We want to sell a desktop pick and place machine to people who assemble their own prototype circuit boards: small labs, teachers, serious hobbyists. They place parts with tweezers today and give up at the second board. Price is what stops them buying, so this is a low-cost machine, about 300 a year. It ships as a kit that they fix to a flat board of their own. Free placement software on a PC runs it over USB; the software has to see the marks on the circuit board and how each part hangs on the nozzle.

It should place parts from 0603 passives up to SOIC chips, 5 g at most, at about 400 an hour, anywhere in a 270 x 270 mm area. With a tip fitted it must pass over things 35 mm tall and still reach a board lying on the bed. Customers already own Juki 500 type tips: 6.5 mm shank with a groove, 26 mm from the seating shoulder to the point. They should change them by hand, without tools. The air side works at 0.7 bar of suction.

The machine has to fit on 800 x 800 mm of bench, wherever its moving parts are; boxes that only connect to it can stand beside it. Keep the whole kit under 4.5 kg. It runs indoors from the 12 V, 60 W plug-in supply we already stock. I want a stop button in easy reach, and a power cut must not leave the nozzle sitting on somebody's board.

## Design

**What one placement asks for**

400 parts an hour is 9 s each. Three moves of 150 mm at 167 mm/s take 2.7 s. Two dips of 40 mm, down and up at 100 mm/s, take 1.6 s. That leaves over 4 s for turning, valve and camera. Reaching 167 mm/s within 7 mm needs 2 m/s². I estimate 1.25 kg moving in Y, 0.45 kg in X and 0.11 kg in Z, so inertia asks for 2.5 N in Y and 0.9 N in X. The hardest load is a motor stalling against a stop.

**Getting the nozzle over the board**

1. *The bridge moves; the bed stands still.* A moving bed sweeps its own depth plus 270 mm, so within 800 mm the customer's board could be at most 530 mm deep, and the loose parts on it would shake. Two side members and a bridge, each 500 mm long, make an open H that fixes to the customer's board by four brackets in its free slots.

2. *A motor on each side.* With one Y motor, the short carriages would have to keep the bridge square. Their steel blocks are 18.9 mm long and the sides stand 521 mm apart, so play there grows about 28 times at the far end. Two motors with separate step lines and home sensors also square the bridge at every homing.

3. *Slot profile with miniature ball rails.* The 20 x 20 profile has a second moment of about 7,100 mm⁴. The 4.4 N head at the middle of 521 mm bends it 0.03 mm. Two 8 mm steel rods would sag 0.15 mm. The long size 9 rails, with 25 holes at 20 mm, bolt into the slots.

4. *Belts, not screws.* A screw of 8 mm lead would turn at 1,250 rpm for 167 mm/s. A 16-tooth pulley moves 32 mm a turn and needs 313 rpm. At 1/16 stepping that gives 100 microsteps per mm.

| Axis | Needed | Working, half of holding | Holding |
|---|---|---|---|
| Y | 2.5 N plus friction | 27 N | 55 N |
| X | 0.9 N plus friction | 14 N | 27 N |
| Z | about 1 N | 14 N | 27 N |
| Nozzle turn | under 0.001 N m plus swivel friction | 0.008 N m | 0.016 N m |

The belt forces come from 0.14 N m on a 5.09 mm pitch radius. Such small needs allow 20 mm long motors of about 137 g each, which helps the mass limit.

**A head that should let go safely**

5. *Z on a belt, balanced by a spring.* A 2 mm lead screw would need 3,000 rpm for 100 mm/s. A belt can be driven back by the slide's weight, so a tension spring carries it. The spring pulls 0.3 N plus 0.03 N/mm beyond 32 mm, so it balances the 1.1 N slide at about 59 mm. Without motor drag, a fitted tip would then hang about 17 mm above the bed.

6. *Air through the nozzle motor.* A hollow-shaft motor turns the nozzle directly, with a rotary fitting on top. A separate motor beside a hollow spindle would add a belt and bearings to the slide.

7. *A ball latch for the tips.* A friction fit would let the holding force fall as it wears. Here a 4 N spring pushes an acetal sleeve's 30 degree cone onto three 2 mm balls, which draw the tip's shoulder onto a brass core. A finger lifts the sleeve 1.25 mm to free the tip. O-rings squeezed 20% seal the tip and the motor shaft.

8. *Two cameras.* One looks down from the head, 34.5 mm right of the nozzle. The other lies loose, looking up, for the customer to place.

**Pieces for 300 machines a year**

- Motor, idler, bed and camera brackets, end plates and Z slide: sawn 6063 angle, 2 mm thick, then milled or drilled. The stock already has the corner, and no die has to be paid off.
- Head plate: 6061, milled from 5 mm flat bar, because it needs counterbores, threads and a camera seat.
- Belt clamps, sensor holders and chain anchor: PA12 printed from powder. Toothed slits and keyed feet cost no tooling. Their M3 screws go into brass inserts.
- Spacers, stop sleeves, spring post, nozzle core and latch sleeve: turned from bar.
- Controller case: 5052 sheet, laser-cut and bent, with bends in one direction on each half.
- Bought: rails, motors, pulleys, idlers, belts, drag chains, cameras, Hall sensors, pump, valve, fittings and stop button.

**Ends of travel**

Rubber rings on steel sleeves meet the plates on the X and Y carriages before anything touches the carriage seals. Z lands below on the idler's screw head and above on the spring post. The home sensors trip in the last 2 to 5 mm.

**Leads, air and power**

Two drag chains of 28 mm bend radius carry the 4 mm hose, the camera lead, and the leads of the motors and sensors that ride on the bridge. The Y chain loops forward; the X chain lies on its side behind the bridge. Cable ties hold the harness at both fixed ends and behind the head.

The controller stands to the right. Motors take 1.7 A, and pump, valve and spare light output 1.05 A. With 0.5 A allowed for logic, that is 3.25 A, or 39 W. The stop button cuts motors and loads but leaves the logic on.

**Order of assembly**

1. Load each long rail with screws, stops, nuts and carriage, slide it onto its profile from the end and tighten.
2. Slide in sensor holders, motor brackets and idler brackets with their nuts, on the sides the bed brackets, and on the bridge the X chain's anchor. Fit the idlers, the right Y one together with its chain's fixed end.
3. Fit the end plates with their clamps to the bridge, square them, and screw them to the Y carriages.
4. Fit the head plate, X clamp, chain bracket, Z motor and Z rail. Lay the endless Z belt round its loose pulley and idler and fit them together.
5. Add slide, spring, nozzle motor, latch, rotary fitting and camera.
6. Fit the chains, clamp the long belts, and tension them by sliding the idler brackets.
7. Draw in the harness, connect it to the controller, fit the cable ties and close the cover.
8. Screw the bed brackets to the customer's board, with the bridge near each pair in turn so that the sides stand parallel. Home the axes, slide one Y sensor holder until the bridge is square, and calibrate the cameras.

For service, pull the power and USB plugs; four screws then free the controller cover, and the stop button's slack leads let it be laid aside.

**Check against the brief**

- 270 x 270 mm: met for travel; 316.5 x 301.5 mm between stops. Nozzle and head camera share 282 mm in X. But the model still has the loose pump, 38 mm tall, lying on the bed within that area; its place must move out beside the controller.
- Pass 35 mm, reach the bed: met; the tip runs from 42 mm above the bed to 0.75 mm below it.
- 5 g: met by calculation for parts whose flat top covers a 4 mm bore; at 0.5 bar that holds 0.63 N against 0.05 N.
- 0603 to SOIC: to be tested. The steps are fine enough, but belt stretch and the head's twist on the bridge are not measured.
- 400 an hour: to be tested with the software.
- Seeing the marks and the parts: to be tested, once both lenses are focused.
- Tips by hand: met; lifting the sleeve 1.25 mm lets the balls out by 0.6 mm, and the shank needs 0.55 mm to pass. Sealing at 0.7 bar: to be tested.
- 800 x 800 mm: met; 638 mm over the motor plugs and about 680 mm deep with the bridge fully forward. The right motor's lead needs some 70 mm more behind if left in a loop.
- 4.5 kg: estimated at 3.3 kg, to be weighed.
- 12 V, 60 W: met at 39 W.
- Stop button: met for reach; it stands on the controller's cover. With the logic still on, though, releasing it could set the axes off again over somebody's fingers. So one more input on the board reads the motors' 12 V behind the button, through 22 over 10 kilohms, which makes 3.75 V. When that falls, the controller drops the job, switches motors and loads off, and refuses every move until somebody homes the axes and starts afresh. This is to be tested before release.
- Power cut: missed. The spring's rest point is clear of the board, but motor drag may hold the slide where it stopped: 17 mm lower, the spring lifts with only 17 x 0.03 = 0.5 N, or 0.0025 N m at the motor, and such motors often drag more. A stronger Z spring, whose pull fades as the slide rises, must still beat the measured drag until the tip is clear of the board and the parts on it; the Z motor then pushes against it at every dip. I still have to measure that drag and find a wire and hooks that last at such a pull, because the 5 mm between the Z carriage and the nozzle motor leaves no room for a thicker spring.
- USB: met for the connections; control by the free software is to be tested. The customer's own bed: met for a wooden board at least 12 mm thick. The side members stand 19 mm above it, so four brackets in their inner slots reach down to the board, and four 4 x 12 mm wood screws in the kit hold them there. All this adds about 40 g and a little to the price.
- Low cost: not costed; parts and work at 300 a year must be priced before release.

Weak spots I accept: the motors run open loop, so lost steps show only at the next homing. An axis that starts on its home sensor must first back off. The X idler bracket's inner screw needs a ball-end key. The camera bracket clears the moving Z slide by only about 1.1 mm.

I have yet to put the stronger Z spring and the pump's new place into the model below, and I won't release it without them.

design.py (build123d, millimetres) builds the pieces and their assembly, and ends with product, the parts list, where each made piece names the folder of its shop programs. Its other words: bodies: what moves as one, the first standing still; joins: how the copies of a body hold; joints: a tree, each at 0 in the pose drawn; stops: copies that meet at the end of a range; loops: pins that close a linkage; couples: gears, screws, belts and cables; springs: their two ends; cables: drawn only; order: each copy with the way it comes from, and how far; show: about six seconds of the product at work; beside: lies by the product; yearly: how many are made in a year; spec: the ratings, loads, sizes and flows of such a product; drives: what moves each axis; tools: tool points with their payload. Part 1 of 4:

FILE: design.py
"""Desktop SMT pick and place machine: an open H gantry on 20 x 20 profiles, with one nozzle and two cameras."""
import cmath
import math
from functools import cache
from types import SimpleNamespace

from build123d import *


UP = (Align.CENTER, Align.CENTER, Align.MIN)
DOWN = (Align.CENTER, Align.CENTER, Align.MAX)
FLIP = Rot(180, 0, 0)
CUT = Mode.SUBTRACT

# ---- Screws: ISO 273 medium clearance holes
M2_CLEAR, M3_CLEAR, M4_CLEAR = 2.4, 3.4, 4.5
M3_POCKET, M3_HEAD_H, M3_NUT, M2_NUT, WASHER_T = 6, 3, (5.5, 2.4), (4, 1.6), 0.5
CAP_HEADS = {2: (3.8, 2, 1.5), 3: (5.5, 3, 2.5), 4: (7, 4, 3)}  # ISO 4762: diameter, height, key
INSERT_D, INSERT_L, INSERT_HOLE = 4, 4, 6
STANDOFF_AF, STUD_L, STUD_UNDERCUT, STANDOFF_THREAD, STANDOFF_FLOOR = 5.5, 6, (2.35, 0.75), 6, 1.5  # M3 hexagon standoffs
PRINT_PLAY, GLUE_PLAY = 0.3, 0.1
LEAD_IN = 0.3

# ---- Profile: 20 x 20, slot 6
PROFILE, LENGTH, PROFILE_R = 20, 500, 1.5
SLOT, LIP, SLOT_W, SLOT_WALL, SLOT_DEEP, SLOT_FLOOR, CORE_HOLE = 6.2, 1.6, 11, 1.8, 6.1, 5.6, 4.2
SLOT_R = 0.4
SPAN = 521  # between the side members' centres

# ---- Miniature ball guide, size 9 (MGN9C)
RAIL_W, RAIL_H, RAIL_PITCH, RAIL_HOLE, RAIL_SINK = 9, 6.5, 20, 3.5, 3.5
GUIDE_H, GUIDE_GAP, GUIDE_W, GUIDE_L, BLOCK_L, SEAL_T, GUIDE_PLAY = 10, 2, 20, 28.9, 18.9, 1.5, 0.15
GUIDE_HOLES, GUIDE_THREAD = (10, 15), 3  # along and across the rail; depth
GUIDE_SCREWS = (8, 8.2)  # pitch and height
BALL_D, BALL_Z, BALL_IN, BALL_OUT, BALLS, RACE_D = 1.6, 4.1, 4.55, 7.4, 27, 1.7
RAIL_HOLES = [RAIL_PITCH * (k + 0.5) - LENGTH / 2 for k in range(LENGTH // RAIL_PITCH)]
RAIL_FLOOR = RAIL_H - RAIL_SINK

# ---- End stops of X and Y: a rubber ring on a sleeve meets the plate on the carriage before anything meets its seals
STOP_SLEEVE_D, STOP_NECK_D, STOP_NECK_L, BUFFER_BORE, BUFFER_CORD = 5.8, 4.8, 2.2, 4.5, 2
BUFFER_R, BUFFER_Z = BUFFER_BORE / 2 + BUFFER_CORD, GUIDE_H + BUFFER_CORD / 2
STOP_TOP = BUFFER_Z + STOP_NECK_L / 2
STOP_SLEEVE_L = STOP_TOP - RAIL_FLOOR

# ---- Steppers: NEMA 17 and NEMA 8 faces
NEMA17 = SimpleNamespace(side=42, corner=4.5, length=20, front=5, rear=6, holes=31, screw=3, pitch=0.5, deep=4.5, pilot=22, boss=2,
                         rotor=22, yoke=34, pole=4, coil=(12.7, 16.2, 8.5), bearing=13, head=5, sunk=2.5)
NEMA8 = SimpleNamespace(side=20, corner=2, length=28, front=5, rear=6, holes=16, screw=2, pitch=0.4, deep=2.5, pilot=15, boss=1.5,
                        rotor=9, yoke=16.6, pole=1.6, coil=(5.6, 7.8, 4.2), bearing=10, head=3.4, sunk=0)
SHAFT_D, SHAFT_L, SHAFT_FLAT, FLAT_L, BEARING_W, COIL_END = 5, 22, 0.5, 15, 4, 2.5
C_SHAFT_L, C_TAIL_L, AIR_BORE = 12, 7, 2.5
PILOT_PLAY = 0.2
SOCKET, SOCKET_Z = (16, 5, 5), 17.4  # JST PH, 6 ways
C_SOCKET, PLUG_GRIP = (9, 4.5, 6), 0.04

# ---- GT2 belt drive, 16 teeth: 32 mm a turn
BELT_PITCH, BELT_W, BELT_BACK, BELT_LAND, TEETH = 2, 6, 0.38, 0.25, 16
BELT_TOOTH = (0.55, 1.2, 0.7)  # width at its tip and root; height
FEED = TEETH * BELT_PITCH
PITCH_R = FEED / (2 * math.pi)
PULLEY_OD, FLANGE_D, FLANGE_T, PULLEY_FACE, HUB_L = 9.68, 13, 1, 7, 6
GROOVE = (1.3, 0.75)  # width, depth
IDLER_W, IDLER_SLEEVE, IDLER_SLEEVE_D = 8.2, 9, 4.4
X_BELT_OUT, Y_BELT_OUT, Z_BELT_OUT = 12, 17, 10  # from the motor's face to the belt's middle; each belt runs level, the Y pulleys hub down

# ---- Brackets from aluminium angle
WALL = 2
BRACKET_LEG, BRACKET_FOOT = 40, 20
SEAT = 21  # from the profile's face to the motor's and the idler's axis
FOOT_HOLE = 9  # from the long leg's outer face to the screws in the foot
MOTOR_BRACKET_W, MOTOR_BRACKET_HOLES = 42, 26
IDLER_BRACKET_W, IDLER_BRACKET_HOLES, SPARE_HOLE = 24, 17, 10
BED_BRACKET_W, BED_HOLE, BED_BRACKET_AT = 20, 12, 200  # width; from the profile to the wood screw; from the side member's middle
END_W, END_H, END_IN, END_OUT, TIE_HOLE = 30, 20, 240, 295, (286, 14)
END_LAP, END_LAP_W, END_LAP_R, BRIDGE_SCREWS_X = 220, 18, 4.5, (225, 245)  # the plate runs on under and behind the bridge
SPACER_D, SPACER_BORE, SPACER_STEP = 6, 3.2, 1
SPACER_L, LONG_SPACER_L = [out - IDLER_SLEEVE / 2 - WALL for out in (X_BELT_OUT, Y_BELT_OUT)]

# ---- Layout
SIDE_Z = NEMA17.length + FOOT_HOLE  # the machine rests on the backs of its Y motors
PLATE_Z = SIDE_Z + PROFILE / 2 + GUIDE_H
BRIDGE_Y, BRIDGE_Z = -32, PLATE_Z + WALL + PROFILE / 2
BRIDGE_BACK = BRIDGE_Y + PROFILE / 2
CARRIAGE_Y, CARRIAGE_X = BRIDGE_BACK + WALL - END_W / 2, 7.5
MOTOR_AT = (LENGTH - MOTOR_BRACKET_W) / 2
Y_BELT_X, X_BELT_Z = SPAN / 2 + PROFILE / 2 + SEAT, BRIDGE_Z + PROFILE / 2 + SEAT
Y_RUN, X_RUN, Z_RUN = 450, 462, 74  # from motor to idler
Y_STOPS, X_STOPS = (-220, 120), (-220, 160)  # the rail holes that carry stop screws
Y_CLAMP_AT, X_CLAMP_AT = -36, -10
CLAMP_SEAT = FOOT_HOLE + PROFILE / 2 + GUIDE_H  # from the motor's face to the plate that carries the clamp

# ---- Head: x to the right and y up from the Z motor's axis, z forward from the plate's back
HEAD_X, HEAD_Y, HEAD_Z = -5, BRIDGE_Y - PROFILE / 2 - GUIDE_H, 129
HEAD_LEFT, HEAD_RIGHT, HEAD_BOTTOM, HEAD_TOP, HEAD_T, HEAD_R = -28, 27, -82, 21, 5, 1
Z_RAIL_X, Z_RAIL_FROM, Z_RAIL_L, Z_RAIL_END = -18.5, -83, 100, 5
Z_RAIL_HOLES = [Z_RAIL_FROM + Z_RAIL_END + RAIL_PITCH * k for k in range(Z_RAIL_L // RAIL_PITCH)]
Z_FIXINGS, SPRING_POST_AT = Z_RAIL_HOLES[:3], Z_RAIL_HOLES[-1]
Z_CARRIAGE, Z_CLAMP_AT = -19, -19
Z_TAKE_UP, NUT_POCKET = 2, (4, 5.7, 3)  # the Z idler's slot; centres, width and depth of the pocket for its nut
HARNESS_POST, HARNESS_POST_L = (23, -24), 30
HEAD_SPARE, HEAD_SPARE_D = [(2, -45), (-10, -69.5)], 2.5
HEAD_ON_GUIDE = (CARRIAGE_X - HEAD_X, BRIDGE_Z - HEAD_Z)
HEAD_CLAMP = (X_CLAMP_AT - HEAD_X, X_BELT_Z - HEAD_Z)
CAMERA_SCREWS, CAMERA_SCREW_PITCH = (17.5, -47), 10
CAMERA_SEAT, CAMERA_SEAT_PLAY, CAMERA_SEAT_R = 0.5, 0.1, 2.5  # a recess keeps the camera bracket upright
SLIDE_H, SLIDE_DROP, SLIDE_FOOT, SLIDE_HALF, SLIDE_TAB, NOZZLE_OUT, SLIDE_R = 30, 22, 27, 11.5, 20.5, 15, 2
SLIDE_EDGE, SLIDE_TAB_DROP = 15, 11.5  # the slide passes beside the idler's screw until the clamp's tab lands on it
SPRING_SLOT, SPRING_SLOT_R, SPRING_SEAT, SPRING_HOLE, SPRING_WEB, SPRING_OUT = 6, 1.6, -16.5, 1.5, 1.25, 2.5
SPRING_D, SPRING_WIRE, SPRING_COILS, SPRING_FREE, SPRING_TENSION = 4.5, 0.35, 68, 32, 0.3  # 0.03 N/mm; initial tension in N
POST_THREAD, POST_FLANGE, POST_NECK, POST_HEAD, POST_SLOT = 7.4, (9, 3.7, 6.7), (3, 12), (5, 13.5), (1, 0.9)  # diameters and heights over the rail's floor
SPRING_L = SPRING_POST_AT - POST_NECK[0] / 2 - Z_CARRIAGE - SPRING_SEAT
CAMERA_NECK, CAMERA_NECK_L, CAMERA_LEG, CAMERA_UPRIGHT, CAMERA_DROP = 18, 13, 43, 15, 7
CAMERA_SHIFT, CAMERA_OUT, CAMERA_GAP, CAMERA_R = -1.5, 27, 3, 2
CAMERA_W, CAMERA_L, CAMERA_HOLES, LENS_SCREWS, PCB_T = 26, 28, (21, 23), 20, 1.6
CAMERA_CHIP, CAMERA_CHIP_ROWS, CAMERA_CHIP_PITCH, CAMERA_CHIPS = (1, 2, 0.7), 22, 2.4, 5
CAMERA_PLUG, CAMERA_TONGUE, CAMERA_PLUG_AT, PLUG_NOTCH = (9, 4, 7), (7.6, 2.6, 2.5), (-2, 11.5), 11
CHAIN_BRACKET_W, CHAIN_BAR, CHAIN_FLANGE, CHAIN_BRACKET_DROP, CHAIN_BRACKET_R = 18, (-6.5, 3.5), 5.5, 20, 3.5
CHAIN_BRACKET_SCREWS, CHAIN_BRACKET_THREAD, CHAIN_BRACKET_DRILL, CHAIN_FLANGE_THREAD, CHAIN_FLANGE_DRILL = 7, 7, 9, 8, 10

# ---- Nozzle holder, from its mouth up
HOLDER_D, HOLDER_L, HOLDER_GAP, HOLDER_SEAT, HOLDER_SCREW_Z = 12.5, 22, 2, 10, 17.5
HOLDER_BARREL, HOLDER_COLLAR, HOLDER_COLLAR_Z, HOLDER_PLAY = 8.9, 10.5, 15, 0.02
TIP_SHANK, TIP_SOCKET = 6.5, 7  # Juki 500 shank
RINGS = (TIP_SHANK, 4.9, 0.6), (SHAFT_D, 14, 1)  # O-rings on the tip's end land and the motor's shaft: diameter, height, cord
RING_W, RING_GAP, RING_STRETCH = 1.3, 0.8, 0.2  # a groove's width and depth in cords: squeezed 20%
LATCH_BALLS, LATCH_BALL, LATCH_HOLE, LATCH_Z, LATCH_R, LATCH_POINT, DRILL_POINT = 3, 2, 2.05, 2.7, 3.7, 2.65, 118
SLEEVE_L, SLEEVE_PLAY, SLEEVE_CONE, SLEEVE_SEAT, SLEEVE_WINDOW, SLEEVE_LIFT = 20.5, 0.1, 30, 6, 4.5, 1.25
LATCH_SPRING_D, LATCH_SPRING_WIRE, LATCH_SPRING_COILS, LATCH_SPRING_FREE = 10.4, 0.65, 4, 17.5  # 4 N as fitted
LATCH_SPRING_L = HOLDER_COLLAR_Z - SLEEVE_SEAT
COUPLER_AF, COUPLER_L, COUPLER_GAP, SWIVEL_THREAD = 8, 14, 1.5, 4

# ---- Belt clamps, home sensors
CLAMP_L, CLAMP_IN, CLAMP_OUT, CLAMP_H, CLAMP_HOLES, CLAMP_PLAY = 20, 8, 3.4, 16, 10, 0.1
JAW_ROOT, JAW_SCREW, JAW_NUT = 2, 6, 1.2  # depths of the jaw's root, its screw and its nut's pocket
X_CLAMP_H, X_JAW_ROOT, X_JAW_SCREW = 26.5, 7, 23.5
Z_CLAMP_L, Z_CLAMP_H, Z_CLAMP_SCREW, Z_MAGNET = 14, 9.3, (2, -1), 4.5
SENSOR_D, SENSOR_L, SENSOR_HEAD, SENSOR_SOCKET, SENSOR_PLUG_OUT = 4, 15, (4, 6, 4), (2.6, 4.6, 3), 1.5
MAGNET_D, MAGNET_T, SENSOR_GAP = 3, 1, 1.5
SENSOR_SIDE, SENSOR_FOOT, SENSOR_LUG, SENSOR_LUG_T, SENSOR_LUG_PLAY = 7.5, 8.4, (4, 9), 6, 0.2  # the holders, about their screw
Z_SENSOR, Z_SENSOR_LIP = (0, Z_CLAMP_AT - Z_MAGNET), (3, 0.5)

# ---- Drag chains 12 x 16, pitch 20, R28
LINK, LINK_H, LINK_W, CHEEK, LINK_PLAY, LINK_BAR, BAR_T, PIN_D, LINK_BEND, LINK_RELIEF = 20, 15, 22, 3, 0.2, 13, 1.5, 4, 46, 27
LINK_ROOM = 0.6
END_L, END_FLOOR, END_HOLE, END_HOLES, END_CHEEK, END_RIB = 28, 9, 14, (10, 10), 8.5, 4.5
CHAIN_STANDOFF = 5
TIE_W, TIE_T, TIE_HEAD, TIE_INSIDE, HARNESS_H, LEADS_H = 2.5, 1, (5, 4.7, 3.6), 9, 7.5, 4.6  # cable ties and their bundles
X_CHAIN_Z, X_CHAIN_START, X_CHAIN_SLANT, X_CHAIN_Y = 70, (192, 2), 161, -8
ANCHOR_FROM, ANCHOR_SCREW, ANCHOR_Z, ANCHOR_TAB, TONGUE = 186, 191, (-6, 18), 4, (12, 5.9, 1.2)

# ---- Controller
CONTROLLER_AT, RUBBER_FOOT = (515, -110), (10, 3)
BASE_X, BASE_L, BASE_BEND, BASE_R, BASE_FEET, BASE_FEET_Y = (-94, 50), 190, 2, 4, (132, 160), -6
BASE_TIES = [(-86, -42), (-86, 58)]
BOARD_W, BOARD_L, BOARD_R, BOARD_Y, BOARD_HOLES, BOARD_HOLE, STANDOFF = 96, 124, 3, 28, (86, 114), 3.2, 10
COVER_POST, COVER_T, COVER_BEND, COVER_GAP, COVER_R = 30, 1.5, 1.5, 0.3, 2
BASE_H = WALL + STANDOFF + PCB_T + COVER_POST
JACK, JACK_HOLE, USB, USB_HOLE = (-26, 8), 11.5, (14, 7.5), (13, 9)  # along the board's right edge, and over its underside
LEAD_NOTCH, HOSE_NOTCH, VENT, VENT_Z, VENT_PITCH, VENTS = (13, 9), (16, 16), (2.5, 14), 28, 8, ((BOARD_Y, 12), (-48, 8))  # left and right: middle, count
STOP_AT, STOP_HOLE, STOP_DEEP, STOP_TABS = (sum(BASE_X) / 2, -56), 16.2, 22, (8, 6)
VALVE, VALVE_AT, VALVE_HOLES, VALVE_PORTS = (15, 40, 20), (-58, -68), 24, (-13, -5)
DRIVER_PITCH, MOTOR_SOCKET_X, XH_PITCH, XH_SOCKET_H, XH_PLUG_H = 21.5, -42, 2.5, 7.1, 2.8
MOTORS = ("Y left", "Y right", "X", "Z", "C")
SOCKETS = {  # where each lead plugs in, from the board's middle
    **{name: (MOTOR_SOCKET_X, DRIVER_PITCH * (2 - k)) for k, name in enumerate(MOTORS)},
    "pump": (-8, 56), "Y left home": (4, 56), "Y right home": (17, 56), "light": (31, 56),
    "valve": (-8, -56), "X home": (4, -56), "Z home": (17, -56), "stop": (31, -56)}
HOMES = [f"{name} home" for name in MOTORS[:4]]

# ---- What lies on the table: x, y and heading
TIPS = [(-71.5, -130, -50), (-41.5, -128, -83), (-15, -137, -102), (-70, -178, -94), (-34, -182, -83), (-4.5, -175, -48)]
TIP_POINTS = {504: (2, 1), 502: (0.7, 0.4), 503: (1.2, 0.6), 507: (8, 5), 506: (6.2, 4), 508: (9, 8)}  # outside, bore
TIP_FLANGE, TIP_SHANK_L, TIP_SHOULDER, TIP_COLLAR_L, TIP_STEM_D, TIP_STEM_L, TIP_POINT_L = 15, 12, (9, 6), 7, 2.6, 5, 8
TIP_FLAT, TIP_FACE_RING = 6.5, (5.6, 4.4, 0.4)
LOOSE_CAMERA, REDUCER, Y_FITTING, FERRITE = (-61, -243, 7), (-19.5, -246, 97), (4.5, -241, 104), (147.5, -79, 30)
PUMP, PUMP_H, PUMP_CASE, PUMP_NOSE, PUMP_NECK, PUMP_DECK, PUMP_TOP = (67.5, -163.5, 43), 38, 26, 17.5, 12, 26, 43
PUMP_MOTOR_D, PUMP_MOTOR_L, PUMP_RING_L, PUMP_THROW, PUMP_PORT_Y, PUMP_PORT_Z, PUMP_SCREWS = 35.8, 57, 36, 1.5, 37, 9, (-8, 13)
PUMP_BAND, PUMP_SEAM, PUMP_LIP, PUMP_NOTCH, PUMP_CRIMP, PUMP_FRONT_VENT = 7, 0.4, (1.5, 2), (4, 4, 8), (2, 5, 6), (2.5, 8)
PUMP_SHAFT_D, ARMATURE_D, PUMP_PORT_D, PUMP_PORT_L, PUMP_SLEEVE_L, HOSE_D = 3.2, 23, 6.5, 8, 20, 4
PRACTICE, PRACTICE_SIZE = (75.5, -208, 22.5), (83, 52)
TAPE_W, TAPE_PITCH, TAPE_T = 8, 4, 0.8
LONG_TAPE, BENT_TAPE, SHORT_TAPE, BLACK_TAPE = (43.5, -220, 94), (108.5, -192, 137), (91, -224, 103), (136, -219.5, 102)
CHIPS = [(58, -251, 54), (86, -249, 114), (108.5, -237.5, 135)]
FILTER, USB_PLUG = (362, -187, 0), (372, -222, -50)


# ======================================================================== Helpers
def block(x, y, z, mode=Mode.ADD):
    """A box between three pairs of limits."""
    with Locations((min(x), min(y), min(z))):
        Box(abs(x[1] - x[0]), abs(y[1] - y[0]), abs(z[1] - z[0]), align=Align.MIN, mode=mode)


def both(size):
    return -size / 2, size / 2


def grid(x, y, about=(0, 0)):
    """Four places, or two if one pitch is 0."""
    return [(about[0] + u, about[1] + v) for u in sorted(set(both(x))) for v in sorted(set(both(y)))]


def turned(*outline):
    """A solid of revolution about z through (radius, z) corners."""
    with BuildPart() as part:
        with BuildSketch(Plane.XZ):
            Polygon(*outline, align=None)
        revolve(axis=Axis.Z)
    return part.part


def sleeve(outside, bore, z0, z1):
    return turned((bore / 2, z0), (outside / 2, z0), (outside / 2, z1), (bore / 2, z1))


# ======================================================================== Made pieces
def slot_outline():
    """One half of a T-slot, from the face inward: (across the slot, from the profile's centre)."""
    face = PROFILE / 2
    return [(SLOT / 2, face), (SLOT / 2, face - LIP), (SLOT_W / 2, face - LIP), (SLOT_W / 2, face - LIP - SLOT_WALL), (SLOT_FLOOR / 2, face - SLOT_DEEP)]


def make_profile():
    with BuildPart() as profile:
        with BuildSketch(Plane.YZ) as section:
            RectangleRounded(PROFILE, PROFILE, PROFILE_R)
            with PolarLocations(0, 4):
                Polygon(*slot_outline()[::-1], *[(-u, v) for u, v in slot_outline()], align=None, mode=CUT)
            fillet([v for v in section.vertices() if min(abs(v.X), abs(v.Y)) < SLOT_W / 2 + SLOT_R], SLOT_R)
            Circle(CORE_HOLE / 2, mode=CUT)
        extrude(amount=LENGTH / 2, both=True)
    return profile.part


def bracket_angle(width):
    """Angle 40 x 20 x 2, about the axis of its motor or idler; the foot bears on the profile at y = -SEAT."""
    with BuildPart() as angle:
        block(both(width), (-SEAT, BRACKET_LEG - SEAT), (0, WALL))
        block(both(width), (-SEAT, WALL - SEAT), (0, BRACKET_FOOT))
    return angle.part


def make_motor_bracket():
    with BuildPart() as bracket:
        add(bracket_angle(MOTOR_BRACKET_W))
        Hole((NEMA17.pilot + PILOT_PLAY) / 2, WALL)  # NEMA 17 face
        with Locations(*grid(NEMA17.holes, NEMA17.holes)):
            Hole(M3_CLEAR / 2, WALL)
        with Locations(*[Location((x, -SEAT, FOOT_HOLE), (90, 0, 0)) for x in both(MOTOR_BRACKET_HOLES)]):
            Hole(M4_CLEAR / 2, WALL)
    return bracket.part


def make_idler_bracket():
    """Slid along its profile, it tensions the belt. A straight key passes the X idler to the outer screw, which holds the tension; the inner one takes a ball-end key."""
    with BuildPart() as bracket:
        add(bracket_angle(IDLER_BRACKET_W))
        with Locations((0, 0), (0, SPARE_HOLE)):
            Hole(M3_CLEAR / 2, WALL)
        with Locations(*[Location((x, -SEAT, FOOT_HOLE), (90, 0, 0)) for x in both(IDLER_BRACKET_HOLES)]):
            Hole(M4_CLEAR / 2, WALL)
    return bracket.part


def make_bed_bracket():
    """About its slot screw. Its foot stands on the customer's board and takes a wood screw, which is supplied loose."""
    with BuildPart() as bracket:
        add(bracket_angle(BED_BRACKET_W).moved(Pos(0, SEAT - SIDE_Z, 0)))
        Hole(M4_CLEAR / 2, WALL)
        with Locations(Location((0, -SIDE_Z, BED_HOLE), (90, 0, 0))):
            Hole(M4_CLEAR / 2, WALL)
    return bracket.part


def end_plate_holes(side):
    """About the middle of the Y carriage's top: holes in the floor (x, y) and in the upright (x, z)."""
    out = lambda x: side * (x - SPAN / 2)
    return SimpleNamespace(
        ends=(out(END_LAP), out(END_OUT)), back=END_W / 2, notch=(out(END_IN), END_W / 2 - END_LAP_W),
        guide=grid(*GUIDE_HOLES[::-1]), clamp=grid(0, CLAMP_HOLES, (out(Y_BELT_X), Y_CLAMP_AT - CARRIAGE_Y)),
        bridge=[(out(x), BRIDGE_Y - CARRIAGE_Y) for x in BRIDGE_SCREWS_X], magnet=(side * (PROFILE + SENSOR_LUG_T) / 2, 0),
        upright=[*[(out(x), BRIDGE_Z - PLATE_Z) for x in BRIDGE_SCREWS_X], (out(TIE_HOLE[0]), TIE_HOLE[1])])


def end_plate(side):
    at = end_plate_holes(side)
    with BuildPart() as plate:
        block(at.ends, both(END_W), (0, WALL))
        block((at.ends[0], at.notch[0]), (-at.back, at.notch[1]), (0, WALL), CUT)
        fillet(plate.edges().filter_by(Axis.Z).sort_by_distance((*at.notch, 0))[0], END_LAP_R)
        block(at.ends, (at.back - WALL, at.back), (0, END_H))
        for places, d, deep in ((at.guide + at.clamp, M3_CLEAR, WALL), (at.bridge, M4_CLEAR, WALL), ([at.magnet], MAGNET_D + GLUE_PLAY, MAGNET_T)):
            with Locations(*places):
                Hole(d / 2, deep)
        with Locations(*[Location((x, at.back, z), (90, 0, 0)) for x, z in at.upright]):
            Hole(M4_CLEAR / 2, WALL)
    return plate.part


def make_left_end_plate():
    return end_plate(-1)


def make_right_end_plate():
    return end_plate(1)


HEAD_BRACKET = grid(0, CHAIN_BRACKET_SCREWS, CAMERA_SCREWS)  # the chain bracket's screws, behind the camera bracket
HEAD_CAMERA = grid(CAMERA_SCREW_PITCH, 0, CAMERA_SCREWS)
HEAD_SUNK = grid(NEMA17.holes, NEMA17.holes) + grid(*GUIDE_HOLES, HEAD_ON_GUIDE) + grid(CLAMP_HOLES, 0, HEAD_CLAMP) + HEAD_BRACKET
HEAD_TAPPED = [(Z_RAIL_X, y) for y in (*Z_FIXINGS, SPRING_POST_AT)] + [HARNESS_POST] + HEAD_CAMERA
CAMERA_SEAT_X = CAMERA_SCREWS[0] - CAMERA_NECK / 2 - CAMERA_SEAT_R
CAMERA_SEAT_Y = (CAMERA_SCREWS[1] - CAMERA_DROP, CAMERA_SCREWS[1] - CAMERA_DROP + CAMERA_UPRIGHT + CAMERA_SEAT_PLAY)


def make_head_plate():
    with BuildPart() as plate:
        block((HEAD_LEFT, HEAD_RIGHT), (HEAD_BOTTOM, HEAD_TOP), (0, HEAD_T))
        fillet(plate.edges().filter_by(Axis.Z), HEAD_R)
        Hole((NEMA17.pilot + PILOT_PLAY) / 2)  # NEMA 17 face
        with Locations(*[(x, y, HEAD_T) for x, y in HEAD_SUNK]):
            CounterBoreHole(M3_CLEAR / 2, M3_POCKET / 2, M3_HEAD_H)
        for places, d in ((HEAD_TAPPED, 3), (HEAD_SPARE, HEAD_SPARE_D), ([Z_SENSOR], Z_SENSOR_LIP[0])):
            with Locations(*places):
                Hole(d / 2)
        with Locations(Z_SENSOR):
            Hole((SENSOR_D + GLUE_PLAY) / 2, HEAD_T - Z_SENSOR_LIP[1])
        with BuildSketch(Plane.XY.offset(HEAD_T)):
            with Locations((HEAD_RIGHT, sum(CAMERA_SEAT_Y) / 2)):
                RectangleRounded(2 * (HEAD_RIGHT - CAMERA_SEAT_X), CAMERA_UPRIGHT + CAMERA_SEAT_PLAY, CAMERA_SEAT_R)
        extrude(amount=-CAMERA_SEAT, mode=CUT)
        for long, wide, deep in ((Z_TAKE_UP, M3_CLEAR, HEAD_T), NUT_POCKET):  # they tension the Z belt; the X carriage shuts the nut in
            with BuildSketch():
                with Locations((0, -Z_RUN)):
                    SlotCenterToCenter(long, wide, rotation=90)
            extrude(amount=deep, mode=CUT)
    return plate.part


SLIDE_CLAMP_HOLE = (Z_CLAMP_SCREW[1] - Z_RAIL_X, Z_CLAMP_AT - Z_CLAMP_SCREW[0] - Z_CARRIAGE)
SLIDE_HOOK_HOLE = (0, SPRING_SEAT - SPRING_WEB - SPRING_HOLE / 2)


def make_z_slide():
    """Angle 30 x 27 x 2, about the middle of the Z carriage's top; its foot carries the nozzle motor, and the Z spring lies in its slot."""
    top = SLIDE_H - SLIDE_DROP
    with BuildPart() as slide:
        with BuildSketch() as back:
            Polygon((-SLIDE_HALF, -SLIDE_DROP), (SLIDE_EDGE, -SLIDE_DROP), (SLIDE_EDGE, -SLIDE_TAB_DROP), (SLIDE_TAB, -SLIDE_TAB_DROP), (SLIDE_TAB, top),
                    (-SLIDE_HALF, top), align=None)
            fillet(back.vertices().sort_by_distance((SLIDE_EDGE, -SLIDE_TAB_DROP))[0], SLIDE_R)
            with Locations((0, top)):
                RectangleRounded(SPRING_SLOT, 2 * (top - SPRING_SEAT), SPRING_SLOT_R, mode=CUT)
            with Locations(SLIDE_HOOK_HOLE):
                Circle(SPRING_HOLE / 2, mode=CUT)
        extrude(amount=WALL)
        block((-SLIDE_HALF, SLIDE_HALF), (-SLIDE_DROP, WALL - SLIDE_DROP), (0, SLIDE_FOOT))
        fillet(slide.edges().filter_by(Axis.Y).sort_by_distance((SLIDE_HALF, -SLIDE_DROP, WALL))[0], SLIDE_R)
        with Locations(*grid(*GUIDE_HOLES[::-1]), SLIDE_CLAMP_HOLE):
            Hole(M3_CLEAR / 2, WALL)
        with Locations(Location((0, -SLIDE_DROP, NOZZLE_OUT), (90, 0, 0))):
            Hole((NEMA8.pilot + PILOT_PLAY) / 2, WALL)  # NEMA 8 face
            with Locations(*grid(NEMA8.holes, NEMA8.holes)):
                Hole(M2_CLEAR / 2, WALL)
    return slide.part


def make_z_spring():
    """Hooked on its post and in the slide."""
    # Its coils and hooks are drawn as a plain tube
    return sleeve(SPRING_D, SPRING_D - 2 * SPRING_WIRE, 0, SPRING_L)


def make_spring_post():
    """Screws the Z rail's top down. The spring's hook rides on its smooth neck, and its broad flange is the light slide's upper stop."""
    (flange, low, high), (neck, under), (head, top) = POST_FLANGE, POST_NECK, POST_HEAD
    with BuildPart() as post:
        for d, z0, z1 in ((3, -POST_THREAD, 0), (STOP_SLEEVE_D, 0, low), (flange, low, high), (neck, high, under), (head, under, top)):
            with Locations((0, 0, z0)):
                Cylinder(d / 2, z1 - z0, align=UP)
        chamfer(post.edges().filter_by(GeomType.CIRCLE).group_by(Axis.Z)[0], LEAD_IN)
        with Locations((0, 0, top)):
            Box(flange, *POST_SLOT, align=DOWN, mode=CUT)
    return post.part


def camera_leg_outline():
    """The camera bracket from above, anticlockwise from its root on the left; y runs back toward the head plate."""
    neck, left, notch = CAMERA_NECK / 2, CAMERA_SHIFT - CAMERA_W / 2, CAMERA_SHIFT + CAMERA_PLUG_AT[0]
    front, inner, right = -CAMERA_LEG, -CAMERA_OUT - CAMERA_PLUG_AT[1] + CAMERA_PLUG[1] / 2 + CAMERA_R, CAMERA_SHIFT + CAMERA_W / 2
    return [(-neck, 0), (-neck, -CAMERA_NECK_L), (left, -CAMERA_NECK_L), (left, front), (notch - PLUG_NOTCH / 2, front), (notch - PLUG_NOTCH / 2, inner),
            (notch + PLUG_NOTCH / 2, inner), (notch + PLUG_NOTCH / 2, front), (right, front), (right, 0)]


def make_camera_bracket():
    outline = camera_leg_outline()
    with BuildPart() as bracket:
        with BuildSketch() as leg:
            Polygon(*outline, align=None)
            fillet([v for v in leg.vertices() if min(math.dist((v.X, v.Y), outline[k]) for k in (1, 5, 6)) < 0.01], CAMERA_R)
            with Locations(*grid(*CAMERA_HOLES, (CAMERA_SHIFT, -CAMERA_OUT))):
                Circle(M2_CLEAR / 2, mode=CUT)
        extrude(amount=WALL)
        block((outline[0][0], outline[-1][0]), (-WALL, 0), (0, CAMERA_UPRIGHT))
        with Locations(*[Location((x, 0, CAMERA_DROP), (90, 0, 0)) for x in both(CAMERA_SCREW_PITCH)]):
            Hole(M3_CLEAR / 2, WALL)
    return bracket.part


CHAIN_BRACKET_L = X_CHAIN_Y - LINK_H / 2 - HEAD_Y
CHAIN_SCREW_X = END_HOLES[0] / 2
CHAIN_SCREWS_Z = [X_CHAIN_Z + z - HEAD_Z - CAMERA_SCREWS[1] for z in both(END_HOLES[1])]
X_MAGNET = (CHAIN_BRACKET_W / 2, CHAIN_BRACKET_L - CHAIN_FLANGE / 2, BRIDGE_Z + SENSOR_SIDE - HEAD_Z - CAMERA_SCREWS[1])
CHAIN_BRACKET_INSIDE = (2, 6)


def chain_bracket_outline():
    """From the side, anticlockwise; it steps down behind its root to pass under the X belt."""
    (low, high), knee = CHAIN_BAR, CHAIN_BRACKET_L - CHAIN_FLANGE
    return [(0, -low), (0, low), (knee, low), (knee, -CHAIN_BRACKET_DROP), (CHAIN_BRACKET_L, -CHAIN_BRACKET_DROP), (CHAIN_BRACKET_L, high),
            (CHAIN_BRACKET_DRILL - low - high, high), (CHAIN_BRACKET_DRILL, -low)]


def make_chain_bracket():
    """Reaches from the back of the head plate over the bridge to the X chain's moving end."""
    outline = chain_bracket_outline()
    with BuildPart() as bracket:
        with BuildSketch(Plane.YZ) as section:
            Polygon(*outline, align=None)
            fillet([section.vertices().sort_by_distance((*outline[k], 0))[0] for k in CHAIN_BRACKET_INSIDE], CHAIN_BRACKET_R)
        extrude(amount=CHAIN_BRACKET_W / 2, both=True)
        with Locations(*[Location((0, 0, z), (90, 0, 0)) for z in both(CHAIN_BRACKET_SCREWS)]):
            Hole(3 / 2, CHAIN_BRACKET_THREAD)
            Hole(2.5 / 2, CHAIN_BRACKET_DRILL)
        with Locations(*[Location((CHAIN_SCREW_X, CHAIN_BRACKET_L, z), (-90, 0, 0)) for z in CHAIN_SCREWS_Z]):
            Hole(3 / 2, CHAIN_FLANGE_THREAD)
            Hole(2.5 / 2, CHAIN_FLANGE_DRILL)
        with Locations(Location(X_MAGNET, (0, 90, 0))):
            Hole((MAGNET_D + GLUE_PLAY) / 2, MAGNET_T)
    return bracket.part


def anchor_place(back):
    """On the anchor's slanted face, so far behind the X chain's first pin; from the anchor's screw."""
    at = complex(*X_CHAIN_START) + complex(-back, LINK_H / 2) * cmath.rect(1, math.radians(X_CHAIN_SLANT))
    return at.real - ANCHOR_SCREW, at.imag - BRIDGE_BACK


ANCHOR_INSERTS = [Location((*anchor_place(END_HOLE), X_CHAIN_Z - BRIDGE_Z + z), (0, 0, X_CHAIN_SLANT)) * Rot(90, 0, 0) for z in both(END_HOLES[1])]


def make_chain_anchor():
    """A wedge on the bridge's rear slot that sets the X chain's fixed end at its slant."""
    near, far, tab = anchor_place(END_FLOOR), anchor_place(END_L), ANCHOR_FROM - ANCHOR_SCREW
    with BuildPart() as anchor:
        with BuildSketch(Plane.XY.offset(ANCHOR_Z[0])):
            Polygon((tab, 0), (far[0], 0), far, near, (-tab, near[1]), (-tab, ANCHOR_TAB), (tab, ANCHOR_TAB), align=None)
        extrude(amount=ANCHOR_Z[1] - ANCHOR_Z[0])
        block((far[0] - TONGUE[0], far[0]), (-TONGUE[2], 0), both(TONGUE[1]))  # keys it in the slot
        with Locations(Plane.XZ):
            Hole(M4_CLEAR / 2, ANCHOR_TAB)
        with Locations(*ANCHOR_INSERTS):
            Hole(INSERT_D / 2, INSERT_HOLE)
        with Locations(Location((*anchor_place(END_HOLE + END_HOLES[0]), X_CHAIN_Z - BRIDGE_Z), (0, 0, X_CHAIN_SLANT))):
            Box(TIE_W + 1, 2 * (TIE_T + PRINT_PLAY), TIE_INSIDE + 4 * TIE_T, mode=CUT)  # room for the cable tie
    return anchor.part


def belt_slit(length):
    """The belt's section along its lower strand, with play: the teeth lock into the slit's wall."""
    tip, root, high = BELT_TOOTH
    land, back = BELT_LAND + CLAMP_PLAY - PITCH_R, -PITCH_R - BELT_BACK - CLAMP_PLAY
    reach = BELT_PITCH * math.ceil(length / 2 / BELT_PITCH)
    teeth = [(x + u, y) for x in range(reach, -reach - 1, -BELT_PITCH)
             for u, y in ((root / 2 + CLAMP_PLAY / 2, land), (tip / 2 + CLAMP_PLAY, land + high), (-tip / 2 - CLAMP_PLAY, land + high), (-root / 2 - CLAMP_PLAY / 2, land))]
    with BuildSketch() as slit:
        Polygon((teeth[-1][0], back), (teeth[0][0], back), *teeth, align=None)
    return slit.sketch


def belt_clamp(belt_out, high, jaw_root, jaw_screw):
    """Hangs from its plate at z = 0. Both ends of the belt butt in the slit's middle; the cross screw draws the jaw onto their backs."""
    slit = belt_slit(CLAMP_L)
    with BuildPart() as clamp:
        block(both(CLAMP_L), (-CLAMP_IN, CLAMP_OUT), (-high, 0))
        with BuildSketch(Plane.XY.offset(-high)):
            add(slit)
        extrude(amount=high - (CLAMP_SEAT - belt_out) + BELT_W / 2 + CLAMP_PLAY, mode=CUT)
        block(both(CLAMP_L), (-PITCH_R - BELT_BACK - CLAMP_PLAY, BELT_LAND + CLAMP_PLAY - PITCH_R), (-high, -jaw_root), CUT)
        with Locations(*grid(CLAMP_HOLES, 0)):
            Hole(INSERT_D / 2, INSERT_HOLE)
        with Locations(Location((0, 0, -jaw_screw), (90, 0, 0))):
            Hole(M2_CLEAR / 2)
        with BuildSketch(Plane.XZ.offset(CLAMP_IN)):
            with Locations((0, -jaw_screw)):
                RegularPolygon((M2_NUT[0] + PRINT_PLAY) / 2, 6, major_radius=False)
        extrude(amount=-JAW_NUT, mode=CUT)
    return clamp.part


def make_belt_clamp():
    return belt_clamp(Y_BELT_OUT, CLAMP_H, JAW_ROOT, JAW_SCREW)


def make_x_belt_clamp():
    """Its cross screw stands behind the belt and the Z motor, where a straight driver reaches it from above."""
    return belt_clamp(X_BELT_OUT, X_CLAMP_H, X_JAW_ROOT, X_JAW_SCREW)


def make_z_belt_clamp():
    """Behind the Z slide, whose back closes the slit; it carries the Z home magnet."""
    slit = belt_slit(Z_CLAMP_L)
    with BuildPart() as clamp:
        block(both(Z_CLAMP_L), (-CLAMP_IN, CLAMP_OUT), (-Z_CLAMP_H, 0))
        with BuildSketch():
            add(slit)
        extrude(amount=-(HEAD_T + GUIDE_H - Z_BELT_OUT + BELT_W / 2), mode=CUT)
        with Locations(Z_CLAMP_SCREW):
            Hole(INSERT_D / 2, INSERT_HOLE)
        with Locations((Z_MAGNET, 0, -Z_CLAMP_H)):
            Hole((MAGNET_D + PRINT_PLAY) / 2, MAGNET_T)
    return clamp.part


def sensor_holder(slot_turn):
    """About its screw. The sensor lies along x with its head against the lug, and a tongue beside the nut keys the holder in the slot."""
    half, (long, wide, high) = SENSOR_FOOT / 2, TONGUE
    with BuildPart() as holder:
        block((-half, SENSOR_LUG[1]), (-half, half), (0, WALL))
        block(SENSOR_LUG, (-half, SENSOR_SIDE + half), (0, SENSOR_LUG_T))
        with Locations(Rot(0, 0, slot_turn) * Pos(half + long / 2, 0)):
            Box(long, SENSOR_FOOT, WALL, align=UP)
            Box(long, wide, high, align=DOWN)
        Hole(M4_CLEAR / 2)
        with Locations(Location((0, SENSOR_SIDE, SENSOR_LUG_T / 2), (0, 90, 0))):
            Hole((SENSOR_D + SENSOR_LUG_PLAY) / 2)
    return holder.part


def make_sensor_holder():
    return sensor_holder(-90)


def make_x_sensor_holder():
    return sensor_holder(0)


def idler_spacer(length):
    """Its cone bears on the idler's inner rings only."""
    with BuildPart() as spacer:
        Cylinder(SPACER_D / 2, length - SPACER_STEP, align=UP)
        with Locations((0, 0, length - SPACER_STEP)):
            Cone(SPACER_D / 2, IDLER_SLEEVE_D / 2 + LEAD_IN, SPACER_STEP, align=UP)
        Hole(SPACER_BORE / 2)
    return spacer.part


def make_idler_spacer():
    return idler_spacer(SPACER_L)


def make_long_idler_spacer():
    return idler_spacer(LONG_SPACER_L)


def make_stop_sleeve():
    """Sits in a rail's counterbore; its screw's head keeps the rubber ring on its neck."""
    with BuildPart() as stop:
        Cylinder(STOP_SLEEVE_D / 2, STOP_SLEEVE_L - STOP_NECK_L, align=UP)
        Cylinder(STOP_NECK_D / 2, STOP_SLEEVE_L, align=UP)
        Hole(SPACER_BORE / 2)
    return stop.part


def ring_groove(d, z, cord):
    """Root diameter, width and height of an O-ring's groove."""
    return d + 2 * RING_GAP * cord, round(RING_W * cord, 1), z


LATCH_PLACES = [Location((0, 0, LATCH_Z), (0, 0, k * 360 / LATCH_BALLS)) * Rot(0, 90, 0) for k in range(LATCH_BALLS)]  # z points outward
LATCH_CONE = LATCH_HOLE / 2 / math.tan(math.radians(DRILL_POINT / 2))


def make_nozzle_holder():
    """Its mouth is at z = 0. It slides onto the motor's shaft, sealed below its set screw. Three balls bear on the upper flank of a tip's groove
    and draw its shoulder onto the mouth; without a tip they rest on the lips that the drill's point leaves."""
    with BuildPart() as holder:
        Cylinder(HOLDER_BARREL / 2, HOLDER_COLLAR_Z, align=UP)
        with Locations((0, 0, HOLDER_COLLAR_Z)):
            Cylinder(HOLDER_COLLAR / 2, HOLDER_L - HOLDER_COLLAR_Z, align=UP)
        Hole(AIR_BORE / 2)
        Hole((TIP_SHANK + HOLDER_PLAY) / 2, TIP_SOCKET)
        with Locations((0, 0, HOLDER_L)):
            Hole((SHAFT_D + HOLDER_PLAY) / 2, HOLDER_SEAT)
        chamfer(holder.faces().sort_by(Axis.Z)[0].edges() + holder.faces().sort_by(Axis.Z)[-1].edges(), LEAD_IN)
        for root, wide, z in [ring_groove(*ring) for ring in RINGS]:
            with Locations((0, 0, z)):
                Cylinder(root / 2, wide, mode=CUT)
        with Locations(*[at * Pos(0, 0, LATCH_POINT + LATCH_CONE) for at in LATCH_PLACES]):
            Cone(0, LATCH_HOLE / 2, LATCH_CONE, align=DOWN, mode=CUT)
            Cylinder(LATCH_HOLE / 2, HOLDER_D, align=UP, mode=CUT)
        with Locations(Location((0, 0, HOLDER_SCREW_Z), (-90, 0, 0))):
            Cylinder(3 / 2, HOLDER_D, align=UP, mode=CUT)
    return holder.part


SLEEVE_BORE, SLEEVE_RECESS = HOLDER_BARREL + SLEEVE_PLAY, HOLDER_COLLAR + SLEEVE_PLAY
SLEEVE_WINDOW_Z = HOLDER_SCREW_Z - 3 / 2 - SLEEVE_LIFT + SLEEVE_WINDOW / 2


def on_sleeve_cone(d):
    """The height at which the cone that rests on the balls has this diameter."""
    slant = math.radians(SLEEVE_CONE)
    return LATCH_Z + (LATCH_BALL / 2 - (d / 2 - LATCH_R) * math.cos(slant)) / math.sin(slant)


def make_holder_sleeve():
    """Its spring wedges the balls inward. A tip's lead-in, or a finger, lifts it; the set screw in its rear window limits the lift."""
    bore, recess, outside = SLEEVE_BORE / 2, SLEEVE_RECESS / 2, HOLDER_D / 2
    with BuildPart() as shell:
        add(turned((recess, 0), (outside, 0), (outside, SLEEVE_L), (recess, SLEEVE_L), (recess, SLEEVE_SEAT), (bore, SLEEVE_SEAT),
                   (bore, on_sleeve_cone(SLEEVE_BORE)), (recess, on_sleeve_cone(SLEEVE_RECESS))))
        chamfer(shell.edges().filter_by(GeomType.CIRCLE).group_by(SortBy.RADIUS)[-1] + shell.edges().filter_by(GeomType.CIRCLE).group_by(Axis.Z)[-1].sort_by(SortBy.RADIUS)[:1], LEAD_IN)
        with Locations(Location((0, 0, SLEEVE_WINDOW_Z), (-90, 0, 0))):
            Cylinder(SLEEVE_WINDOW / 2, HOLDER_D, align=UP, mode=CUT)
    return shell.part


def make_holder_spring():
    # Its coils are drawn as a plain tube
    return sleeve(LATCH_SPRING_D, LATCH_SPRING_D - 2 * LATCH_SPRING_WIRE, 0, LATCH_SPRING_L)


def make_shaft_coupler():
    """Joins the M5 tail of the hollow shaft to the M5 stem of the rotary fitting; thread sealant seals and locks both."""
    with BuildPart() as coupler:
        with BuildSketch():
            RegularPolygon(COUPLER_AF / 2, 6, major_radius=False)
            Circle(5 / 2, mode=CUT)
        extrude(amount=COUPLER_L)
    return coupler.part


BASE_SCREWS = grid(*BOARD_HOLES, (0, BOARD_Y)) + grid(0, VALVE_HOLES, VALVE_AT)
BASE_HOLES = BASE_SCREWS + [hole for at in BASE_TIES for hole in grid(0, TIE_INSIDE + TIE_T, at)]


def make_controller_base():
    """A bent tray under the board and the valve; its front and rear wall carry the cover."""
    with BuildPart() as base:
        with BuildSketch(Plane.YZ.offset(BASE_X[0])) as section:
            Rectangle(BASE_L, BASE_H, align=(Align.CENTER, Align.MIN))
            with Locations((0, WALL)):
                Rectangle(BASE_L - 2 * WALL, BASE_H, align=(Align.CENTER, Align.MIN), mode=CUT)
            fillet(section.vertices().group_by(Axis.Y)[1], BASE_BEND)
            fillet(section.vertices().group_by(Axis.Y)[0], BASE_BEND + WALL)
        extrude(amount=BASE_X[1] - BASE_X[0])
        fillet(base.edges().filter_by(Axis.Y).group_by(Axis.Z)[-1], BASE_R)
        with Locations(*BASE_HOLES):
            Hole(M3_CLEAR / 2, WALL)
    return base.part


COVER_X = (BASE_X[0] - COVER_GAP, BASE_X[1] + COVER_GAP)  # between the skirts
COVER_SCREWS = grid(*BOARD_HOLES, (0, BOARD_Y))
COVER_NOTCHES = [(VALVE_AT[1] + sum(VALVE_PORTS) / 2, *HOSE_NOTCH), *[(y, *LEAD_NOTCH) for _, y in BASE_TIES]]  # in the left skirt: y, width, height
COVER_VENTS = [[(middle + VENT_PITCH * (k - (count - 1) / 2), VENT_Z) for k in range(count)] for middle, count in VENTS]
COVER_JACK, COVER_USB = [(BOARD_Y + y, WALL + STANDOFF + z) for y, z in (JACK, USB)]


def make_controller_cover():
    """Closes the top and the sides, with vents in its skirts only, so that nothing drops in. The stop button stands on it, well inside the feet."""
    wide = COVER_X[1] - COVER_X[0]
    with BuildPart() as cover:
        with BuildSketch(Plane.XZ) as section:
            with Locations((sum(COVER_X) / 2, 0)):
                Rectangle(wide + 2 * COVER_T, BASE_H + COVER_T, align=(Align.CENTER, Align.MIN))
                Rectangle(wide, BASE_H, align=(Align.CENTER, Align.MIN), mode=CUT)
            fillet(section.vertices().group_by(Axis.Y)[1], COVER_BEND)
            fillet(section.vertices().group_by(Axis.Y)[-1], COVER_BEND + COVER_T)
        extrude(amount=BASE_L / 2, both=True)
        fillet(cover.edges().filter_by(Axis.X).group_by(Axis.Z)[0], COVER_R)
        for places, d in ((COVER_SCREWS, M3_CLEAR), ([STOP_AT], STOP_HOLE)):
            with Locations(*places):
                Hole(d / 2)
        with BuildSketch(Plane.YZ.offset(COVER_X[0])):
            with Locations(*COVER_VENTS[0]):
                SlotOverall(VENT[1], VENT[0], rotation=90)
            for y, across, high in COVER_NOTCHES:
                with Locations((y, 0)):
                    RectangleRounded(across, 2 * high, COVER_R)
        extrude(amount=-COVER_T, mode=CUT)
        with BuildSketch(Plane.YZ.offset(COVER_X[1])):
            with Locations(*COVER_VENTS[1]):
                SlotOverall(VENT[1], VENT[0], rotation=90)
            with Locations(COVER_JACK):
                Circle(JACK_HOLE / 2)  # barrel plug 5.5 x 2.1
            with Locations(COVER_USB):
                RectangleRounded(*USB_HOLE, COVER_R)  # USB mini-B plug
        extrude(amount=COVER_T, mode=CUT)
    return cover.part


def make_controller_board():
    with BuildPart() as board:
        with BuildSketch():
            RectangleRounded(BOARD_W, BOARD_L, BOARD_R)
            with Locations(*grid(*BOARD_HOLES)):
                Circle(BOARD_HOLE / 2, mode=CUT)
        extrude(amount=PCB_T)
    return board.part


# ======================================================================== Bought pieces
def socket_screw(d, length, head, key):
    """head: its outline from the bearing face up."""
    with BuildPart() as screw:
        add(turned((0, -length), (0.39 * d, -length), (d / 2, 0.12 * d - length), (d / 2, 0), *head, (0, head[-1][1])))
        with BuildSketch(Plane.XY.offset(head[-1][1])):
            RegularPolygon(key / 2, 6, major_radius=False)
        extrude(amount=-0.55 * head[-1][1], mode=CUT)
    return screw.part


@cache
def make_cap_screw(d, length):
    across, high, key = CAP_HEADS[d]
    return socket_screw(d, length, [(across / 2, 0), (across / 2, 0.9 * high), (0.45 * across, high)], key)


@cache
def make_button_screw(length):  # ISO 7380 M3
    return socket_screw(3, length, [(2.85, 0), (2.85, 0.25), (2.6, 0.66), (2, 1.25), (1.25, 1.65)], 2)


def with_washer(screw):
    """A captive lock washer under the head keeps the tip off the floor of a carriage's shallow hole."""
    with BuildPart() as pair:
        add(screw.moved(Pos(0, 0, WASHER_T)))
        Cylinder(2.75, WASHER_T, align=UP)
    return pair.part


def make_set_screw(length):  # ISO 4026 M3
    with BuildPart() as screw:
        add(turned((0, -length), (1.15, -length), (1.5, 0.36 - length), (1.5, 0), (0, 0)))
        with BuildSketch():
            RegularPolygon(0.75, 6, major_radius=False)
        extrude(amount=-0.4 * length, mode=CUT)
    return screw.part


@cache
def make_nut(d, flats, high):
    with BuildPart() as nut:
        with BuildSketch():
            RegularPolygon(flats / 2, 6, major_radius=False)
            Circle(d / 2, mode=CUT)
        extrude(amount=high)
    return nut.part


@cache
def make_hammer_nut(d):
    """For slot 6; its shoulders bear under the lips at z = 0."""
    long, wide, thick, bevel, rib = 10, 5.8, 3.1, 1, 1.3
    with BuildPart() as nut:
        with BuildSketch(Plane.YZ) as section:
            Rectangle(long, thick, align=(Align.CENTER, Align.MAX))
            chamfer(section.vertices().group_by(Axis.Y)[0], bevel)
            Rectangle(wide, rib, align=(Align.CENTER, Align.MIN))
        extrude(amount=wide / 2, both=True)
        Hole(d / 2)
    return nut.part


def standoff_body(length):
    """Its turned ends cut the hexagon's corners."""
    with BuildPart() as body:
        Cylinder(0.59 * STANDOFF_AF, length, align=UP)
        chamfer(body.edges().filter_by(GeomType.CIRCLE), 0.08 * STANDOFF_AF)
        with BuildSketch():
            RegularPolygon(STANDOFF_AF / 2, 6, major_radius=False, rotation=30)
        extrude(amount=length, mode=Mode.INTERSECT)
    return body.part


@cache
def make_standoff(length):
    with BuildPart() as post:
        add(standoff_body(length))
        Hole(3 / 2)
    return post.part

@cache
def make_stud_standoff(length):
    """Male-female; the stud points to -z."""
    neck, relief = STUD_UNDERCUT
    with BuildPart() as post:
        add(standoff_body(length))
        with Locations((0, 0, length)):
            Cylinder(3 / 2, min(STANDOFF_THREAD, length - STANDOFF_FLOOR), align=DOWN, mode=CUT)
        Cylinder(neck / 2, relief, align=DOWN)
        with Locations((0, 0, -relief)):
            Cylinder(3 / 2, STUD_L - relief, align=DOWN)
        chamfer(post.edges().group_by(Axis.Z)[0], LEAD_IN)
    return post.part


def make_ball(d):
    with BuildPart() as ball:
        Sphere(d / 2)
    return ball.part


ROUND_WALL = [(TIE_INSIDE / 2, -WALL)]
ROUND_POST = [(TIE_INSIDE / 2, 0), *[(share * STANDOFF_AF / math.sqrt(3), -down * STANDOFF_AF) for share, down in ((1, 0.5), (0.5, 1))]]


def make_cable_tie(bundle, under):
    """Drawn round a bundle that runs along x on z = 0, and round the wall or post under it: one half of its outline."""
    half = [(TIE_INSIDE / 2, bundle), *under]
    with BuildPart() as tie:
        with BuildSketch(Plane.YZ):
            inside = Polygon(*half[::-1], *[(-u, v) for u, v in half], align=None)
            offset(amount=TIE_T)
            add(inside, mode=CUT)
        extrude(amount=TIE_W / 2, both=True)
        with Locations((0, 0, bundle)):
            Box(TIE_HEAD[1], TIE_HEAD[0], TIE_HEAD[2], align=UP)
    return tie.part


def rail(length, holes):
    with BuildPart() as bar:
        with BuildSketch(Plane.YZ) as section:
            Rectangle(RAIL_W, RAIL_H, align=(Align.CENTER, Align.MIN))
            chamfer(section.vertices().group_by(Axis.Y)[-1], LEAD_IN)
            with Locations(*grid(2 * BALL_IN, 0, (0, BALL_Z))):
                Circle(RACE_D / 2, mode=CUT)
        extrude(amount=length / 2, both=True)
        with Locations(*[(x, 0, RAIL_H) for x in holes]):
            CounterBoreHole(RAIL_HOLE / 2, M3_POCKET / 2, RAIL_SINK)
    return bar.part


def make_rail():
    return rail(LENGTH, RAIL_HOLES)


def make_z_rail():
    return rail(Z_RAIL_L, [y - Z_RAIL_FROM - Z_RAIL_L / 2 for y in Z_RAIL_HOLES])


def guide_slice(x0, x1, inset):
    with BuildPart() as part:
        block((x0, x1), both(GUIDE_W - 2 * inset), (GUIDE_GAP, GUIDE_H - inset))
        block((x0, x1), both(RAIL_W + 2 * GUIDE_PLAY), (0, RAIL_H + GUIDE_PLAY), CUT)
    return part.part


def make_guide_block():
    with BuildPart() as steel:
        add(guide_slice(*both(BLOCK_L), 0))
        with Locations(*[Location((0, y, BALL_Z), (0, 90, 0)) for y in (-BALL_OUT, -BALL_IN, BALL_IN, BALL_OUT)]):
            Hole(RACE_D / 2)
        with Locations(*[(x, y, GUIDE_H) for x, y in grid(*GUIDE_HOLES)]):
            Hole(3 / 2, GUIDE_THREAD)
        add(make_guide_screws(), mode=CUT)
    return steel.part


@cache
def make_guide_screws():
    """Two countersunk M1.4 at each end hold seal and cap to the block."""
    with BuildPart() as screws:
        with Locations(*[Location((x, y, GUIDE_SCREWS[1]), (0, math.copysign(90, x), 0)) for x, y in grid(GUIDE_L, GUIDE_SCREWS[0])]):
            add(turned((0, -7), (0.7, -7), (0.7, -0.9), (1.2, -0.4), (1.2, 0), (0, 0)))
    return screws.part


def make_guide_caps():
    """They turn the balls from the loaded rows into the return bores."""
    with BuildPart() as caps:
        add(guide_slice(BLOCK_L / 2, GUIDE_L / 2 - SEAL_T, 0.3))
        with Locations(*[(BLOCK_L / 2, y, BALL_Z) for y in both(BALL_IN + BALL_OUT)]):
            Cylinder((BALL_OUT - BALL_IN + RACE_D) / 2, RACE_D, mode=CUT)
        mirror(about=Plane.YZ)
        add(make_guide_screws(), mode=CUT)
    return caps.part


def make_guide_seals():
    with BuildPart() as seals:
        add(guide_slice(GUIDE_L / 2 - SEAL_T, GUIDE_L / 2, 0.3))
        mirror(about=Plane.YZ)
        add(make_guide_screws(), mode=CUT)
    return seals.part


def make_guide_balls():
    with BuildSketch(Plane.XY.offset(BALL_Z)) as circuits:
        with Locations(*grid(0, BALL_IN + BALL_OUT)):
            SlotCenterToCenter(BLOCK_L, BALL_OUT - BALL_IN)
    with BuildPart() as balls:
        with Locations(*[face.outer_wire() @ (k / BALLS) for face in circuits.sketch.faces() for k in range(BALLS)]):
            Sphere(BALL_D / 2)
    return balls.part


def motor_slice(m, z0, z1):
    """A length of a stepper's square body; the face is at z = 0 and the shaft points to +z."""
    with BuildPart() as part:
        block(both(m.side), both(m.side), (z0, z1))
        chamfer(part.edges().filter_by(Axis.Z), m.corner)
        with Locations(*grid(m.holes, m.holes)):
            Hole(m.screw / 2, m.length)
    return part.part


def make_front_bell(m):
    with BuildPart() as bell:
        add(motor_slice(m, -m.front, 0))
        Cylinder(m.pilot / 2, m.boss, align=UP)
        add(sleeve(m.yoke, 2 * m.coil[0] - 0.4, -m.front, COIL_END + 0.3 - m.front), mode=CUT)
        Cylinder(m.bearing / 2, m.front, align=DOWN, mode=CUT)
        Hole(SHAFT_D / 2 + 1)
    return bell.part


def make_rear_bell(m):
    top = m.rear - m.length
    with BuildPart() as bell:
        add(motor_slice(m, -m.length, top))
        add(sleeve(m.yoke, 2 * m.coil[0] - 0.4, top - COIL_END - 0.3, top), mode=CUT)
        with Locations((0, 0, top)):
            Hole(m.bearing / 2, BEARING_W + 1)
        Hole(SHAFT_D / 2 + 1, m.length)
        if m.sunk:
            with Locations(*[(x, y, -m.length) for x, y in grid(m.holes, m.holes)]):
                Hole(m.head / 2 + 0.1, m.sunk)
            block(both(SOCKET[0]), (m.side / 2 - 1, m.side / 2), (-SOCKET_Z - SOCKET[2] / 2, SOCKET[2] / 2 - SOCKET_Z), CUT)
    return bell.part


def make_stator(m):
    with BuildPart() as stator:
        add(motor_slice(m, m.rear - m.length, -m.front))
        with BuildSketch():
            Circle(m.yoke / 2)
            with PolarLocations(m.yoke / 2, 8):
                Rectangle(m.yoke - m.rotor, m.pole, mode=CUT)
            with PolarLocations(m.rotor / 2, 8):
                Rectangle(1.8, 0.3 * m.rotor, mode=CUT)
            Circle(m.rotor / 2 + 0.15)
        extrude(amount=-m.length, mode=CUT)
    return stator.part


def make_coils(m):
    inner, outer, wide = m.coil
    stack = m.length - m.front - m.rear
    with BuildPart() as coils:
        with Locations((0, 0, -m.front - stack / 2)):
            with PolarLocations((inner + outer) / 2, 8):
                Box(outer - inner, wide, stack + 2 * COIL_END)
                Box(outer - inner, m.pole, stack, mode=CUT)
    return coils.part


def make_motor_bearings(m):
    """Two sealed ball bearings, one in each bell."""
    race = (m.bearing + SHAFT_D) / 4
    with BuildPart() as bearings:
        with Locations((0, 0, -BEARING_W / 2), (0, 0, m.rear - m.length - 1 - BEARING_W / 2)):
            add(sleeve(m.bearing, race * 2.3, *both(BEARING_W)))
            add(sleeve(race * 1.7, SHAFT_D + 0.04, *both(BEARING_W)))
            Torus(race, race / 4)
    return bearings.part


def make_tie_screws(m):
    seat = m.sunk - m.length
    with BuildPart() as screws:
        with Locations(*[(x, y, seat) for x, y in grid(m.holes, m.holes)]):
            Cylinder(m.screw / 2, -m.deep - seat, align=UP)
            Cylinder(m.head / 2, 0.6 * m.screw, align=DOWN)
            with Locations((0, 0, -0.6 * m.screw)):
                Box(0.7 * m.head, 0.15 * m.head, 0.6 * m.screw, mode=CUT)
                Box(0.15 * m.head, 0.7 * m.head, 0.6 * m.screw, mode=CUT)
    return screws.part
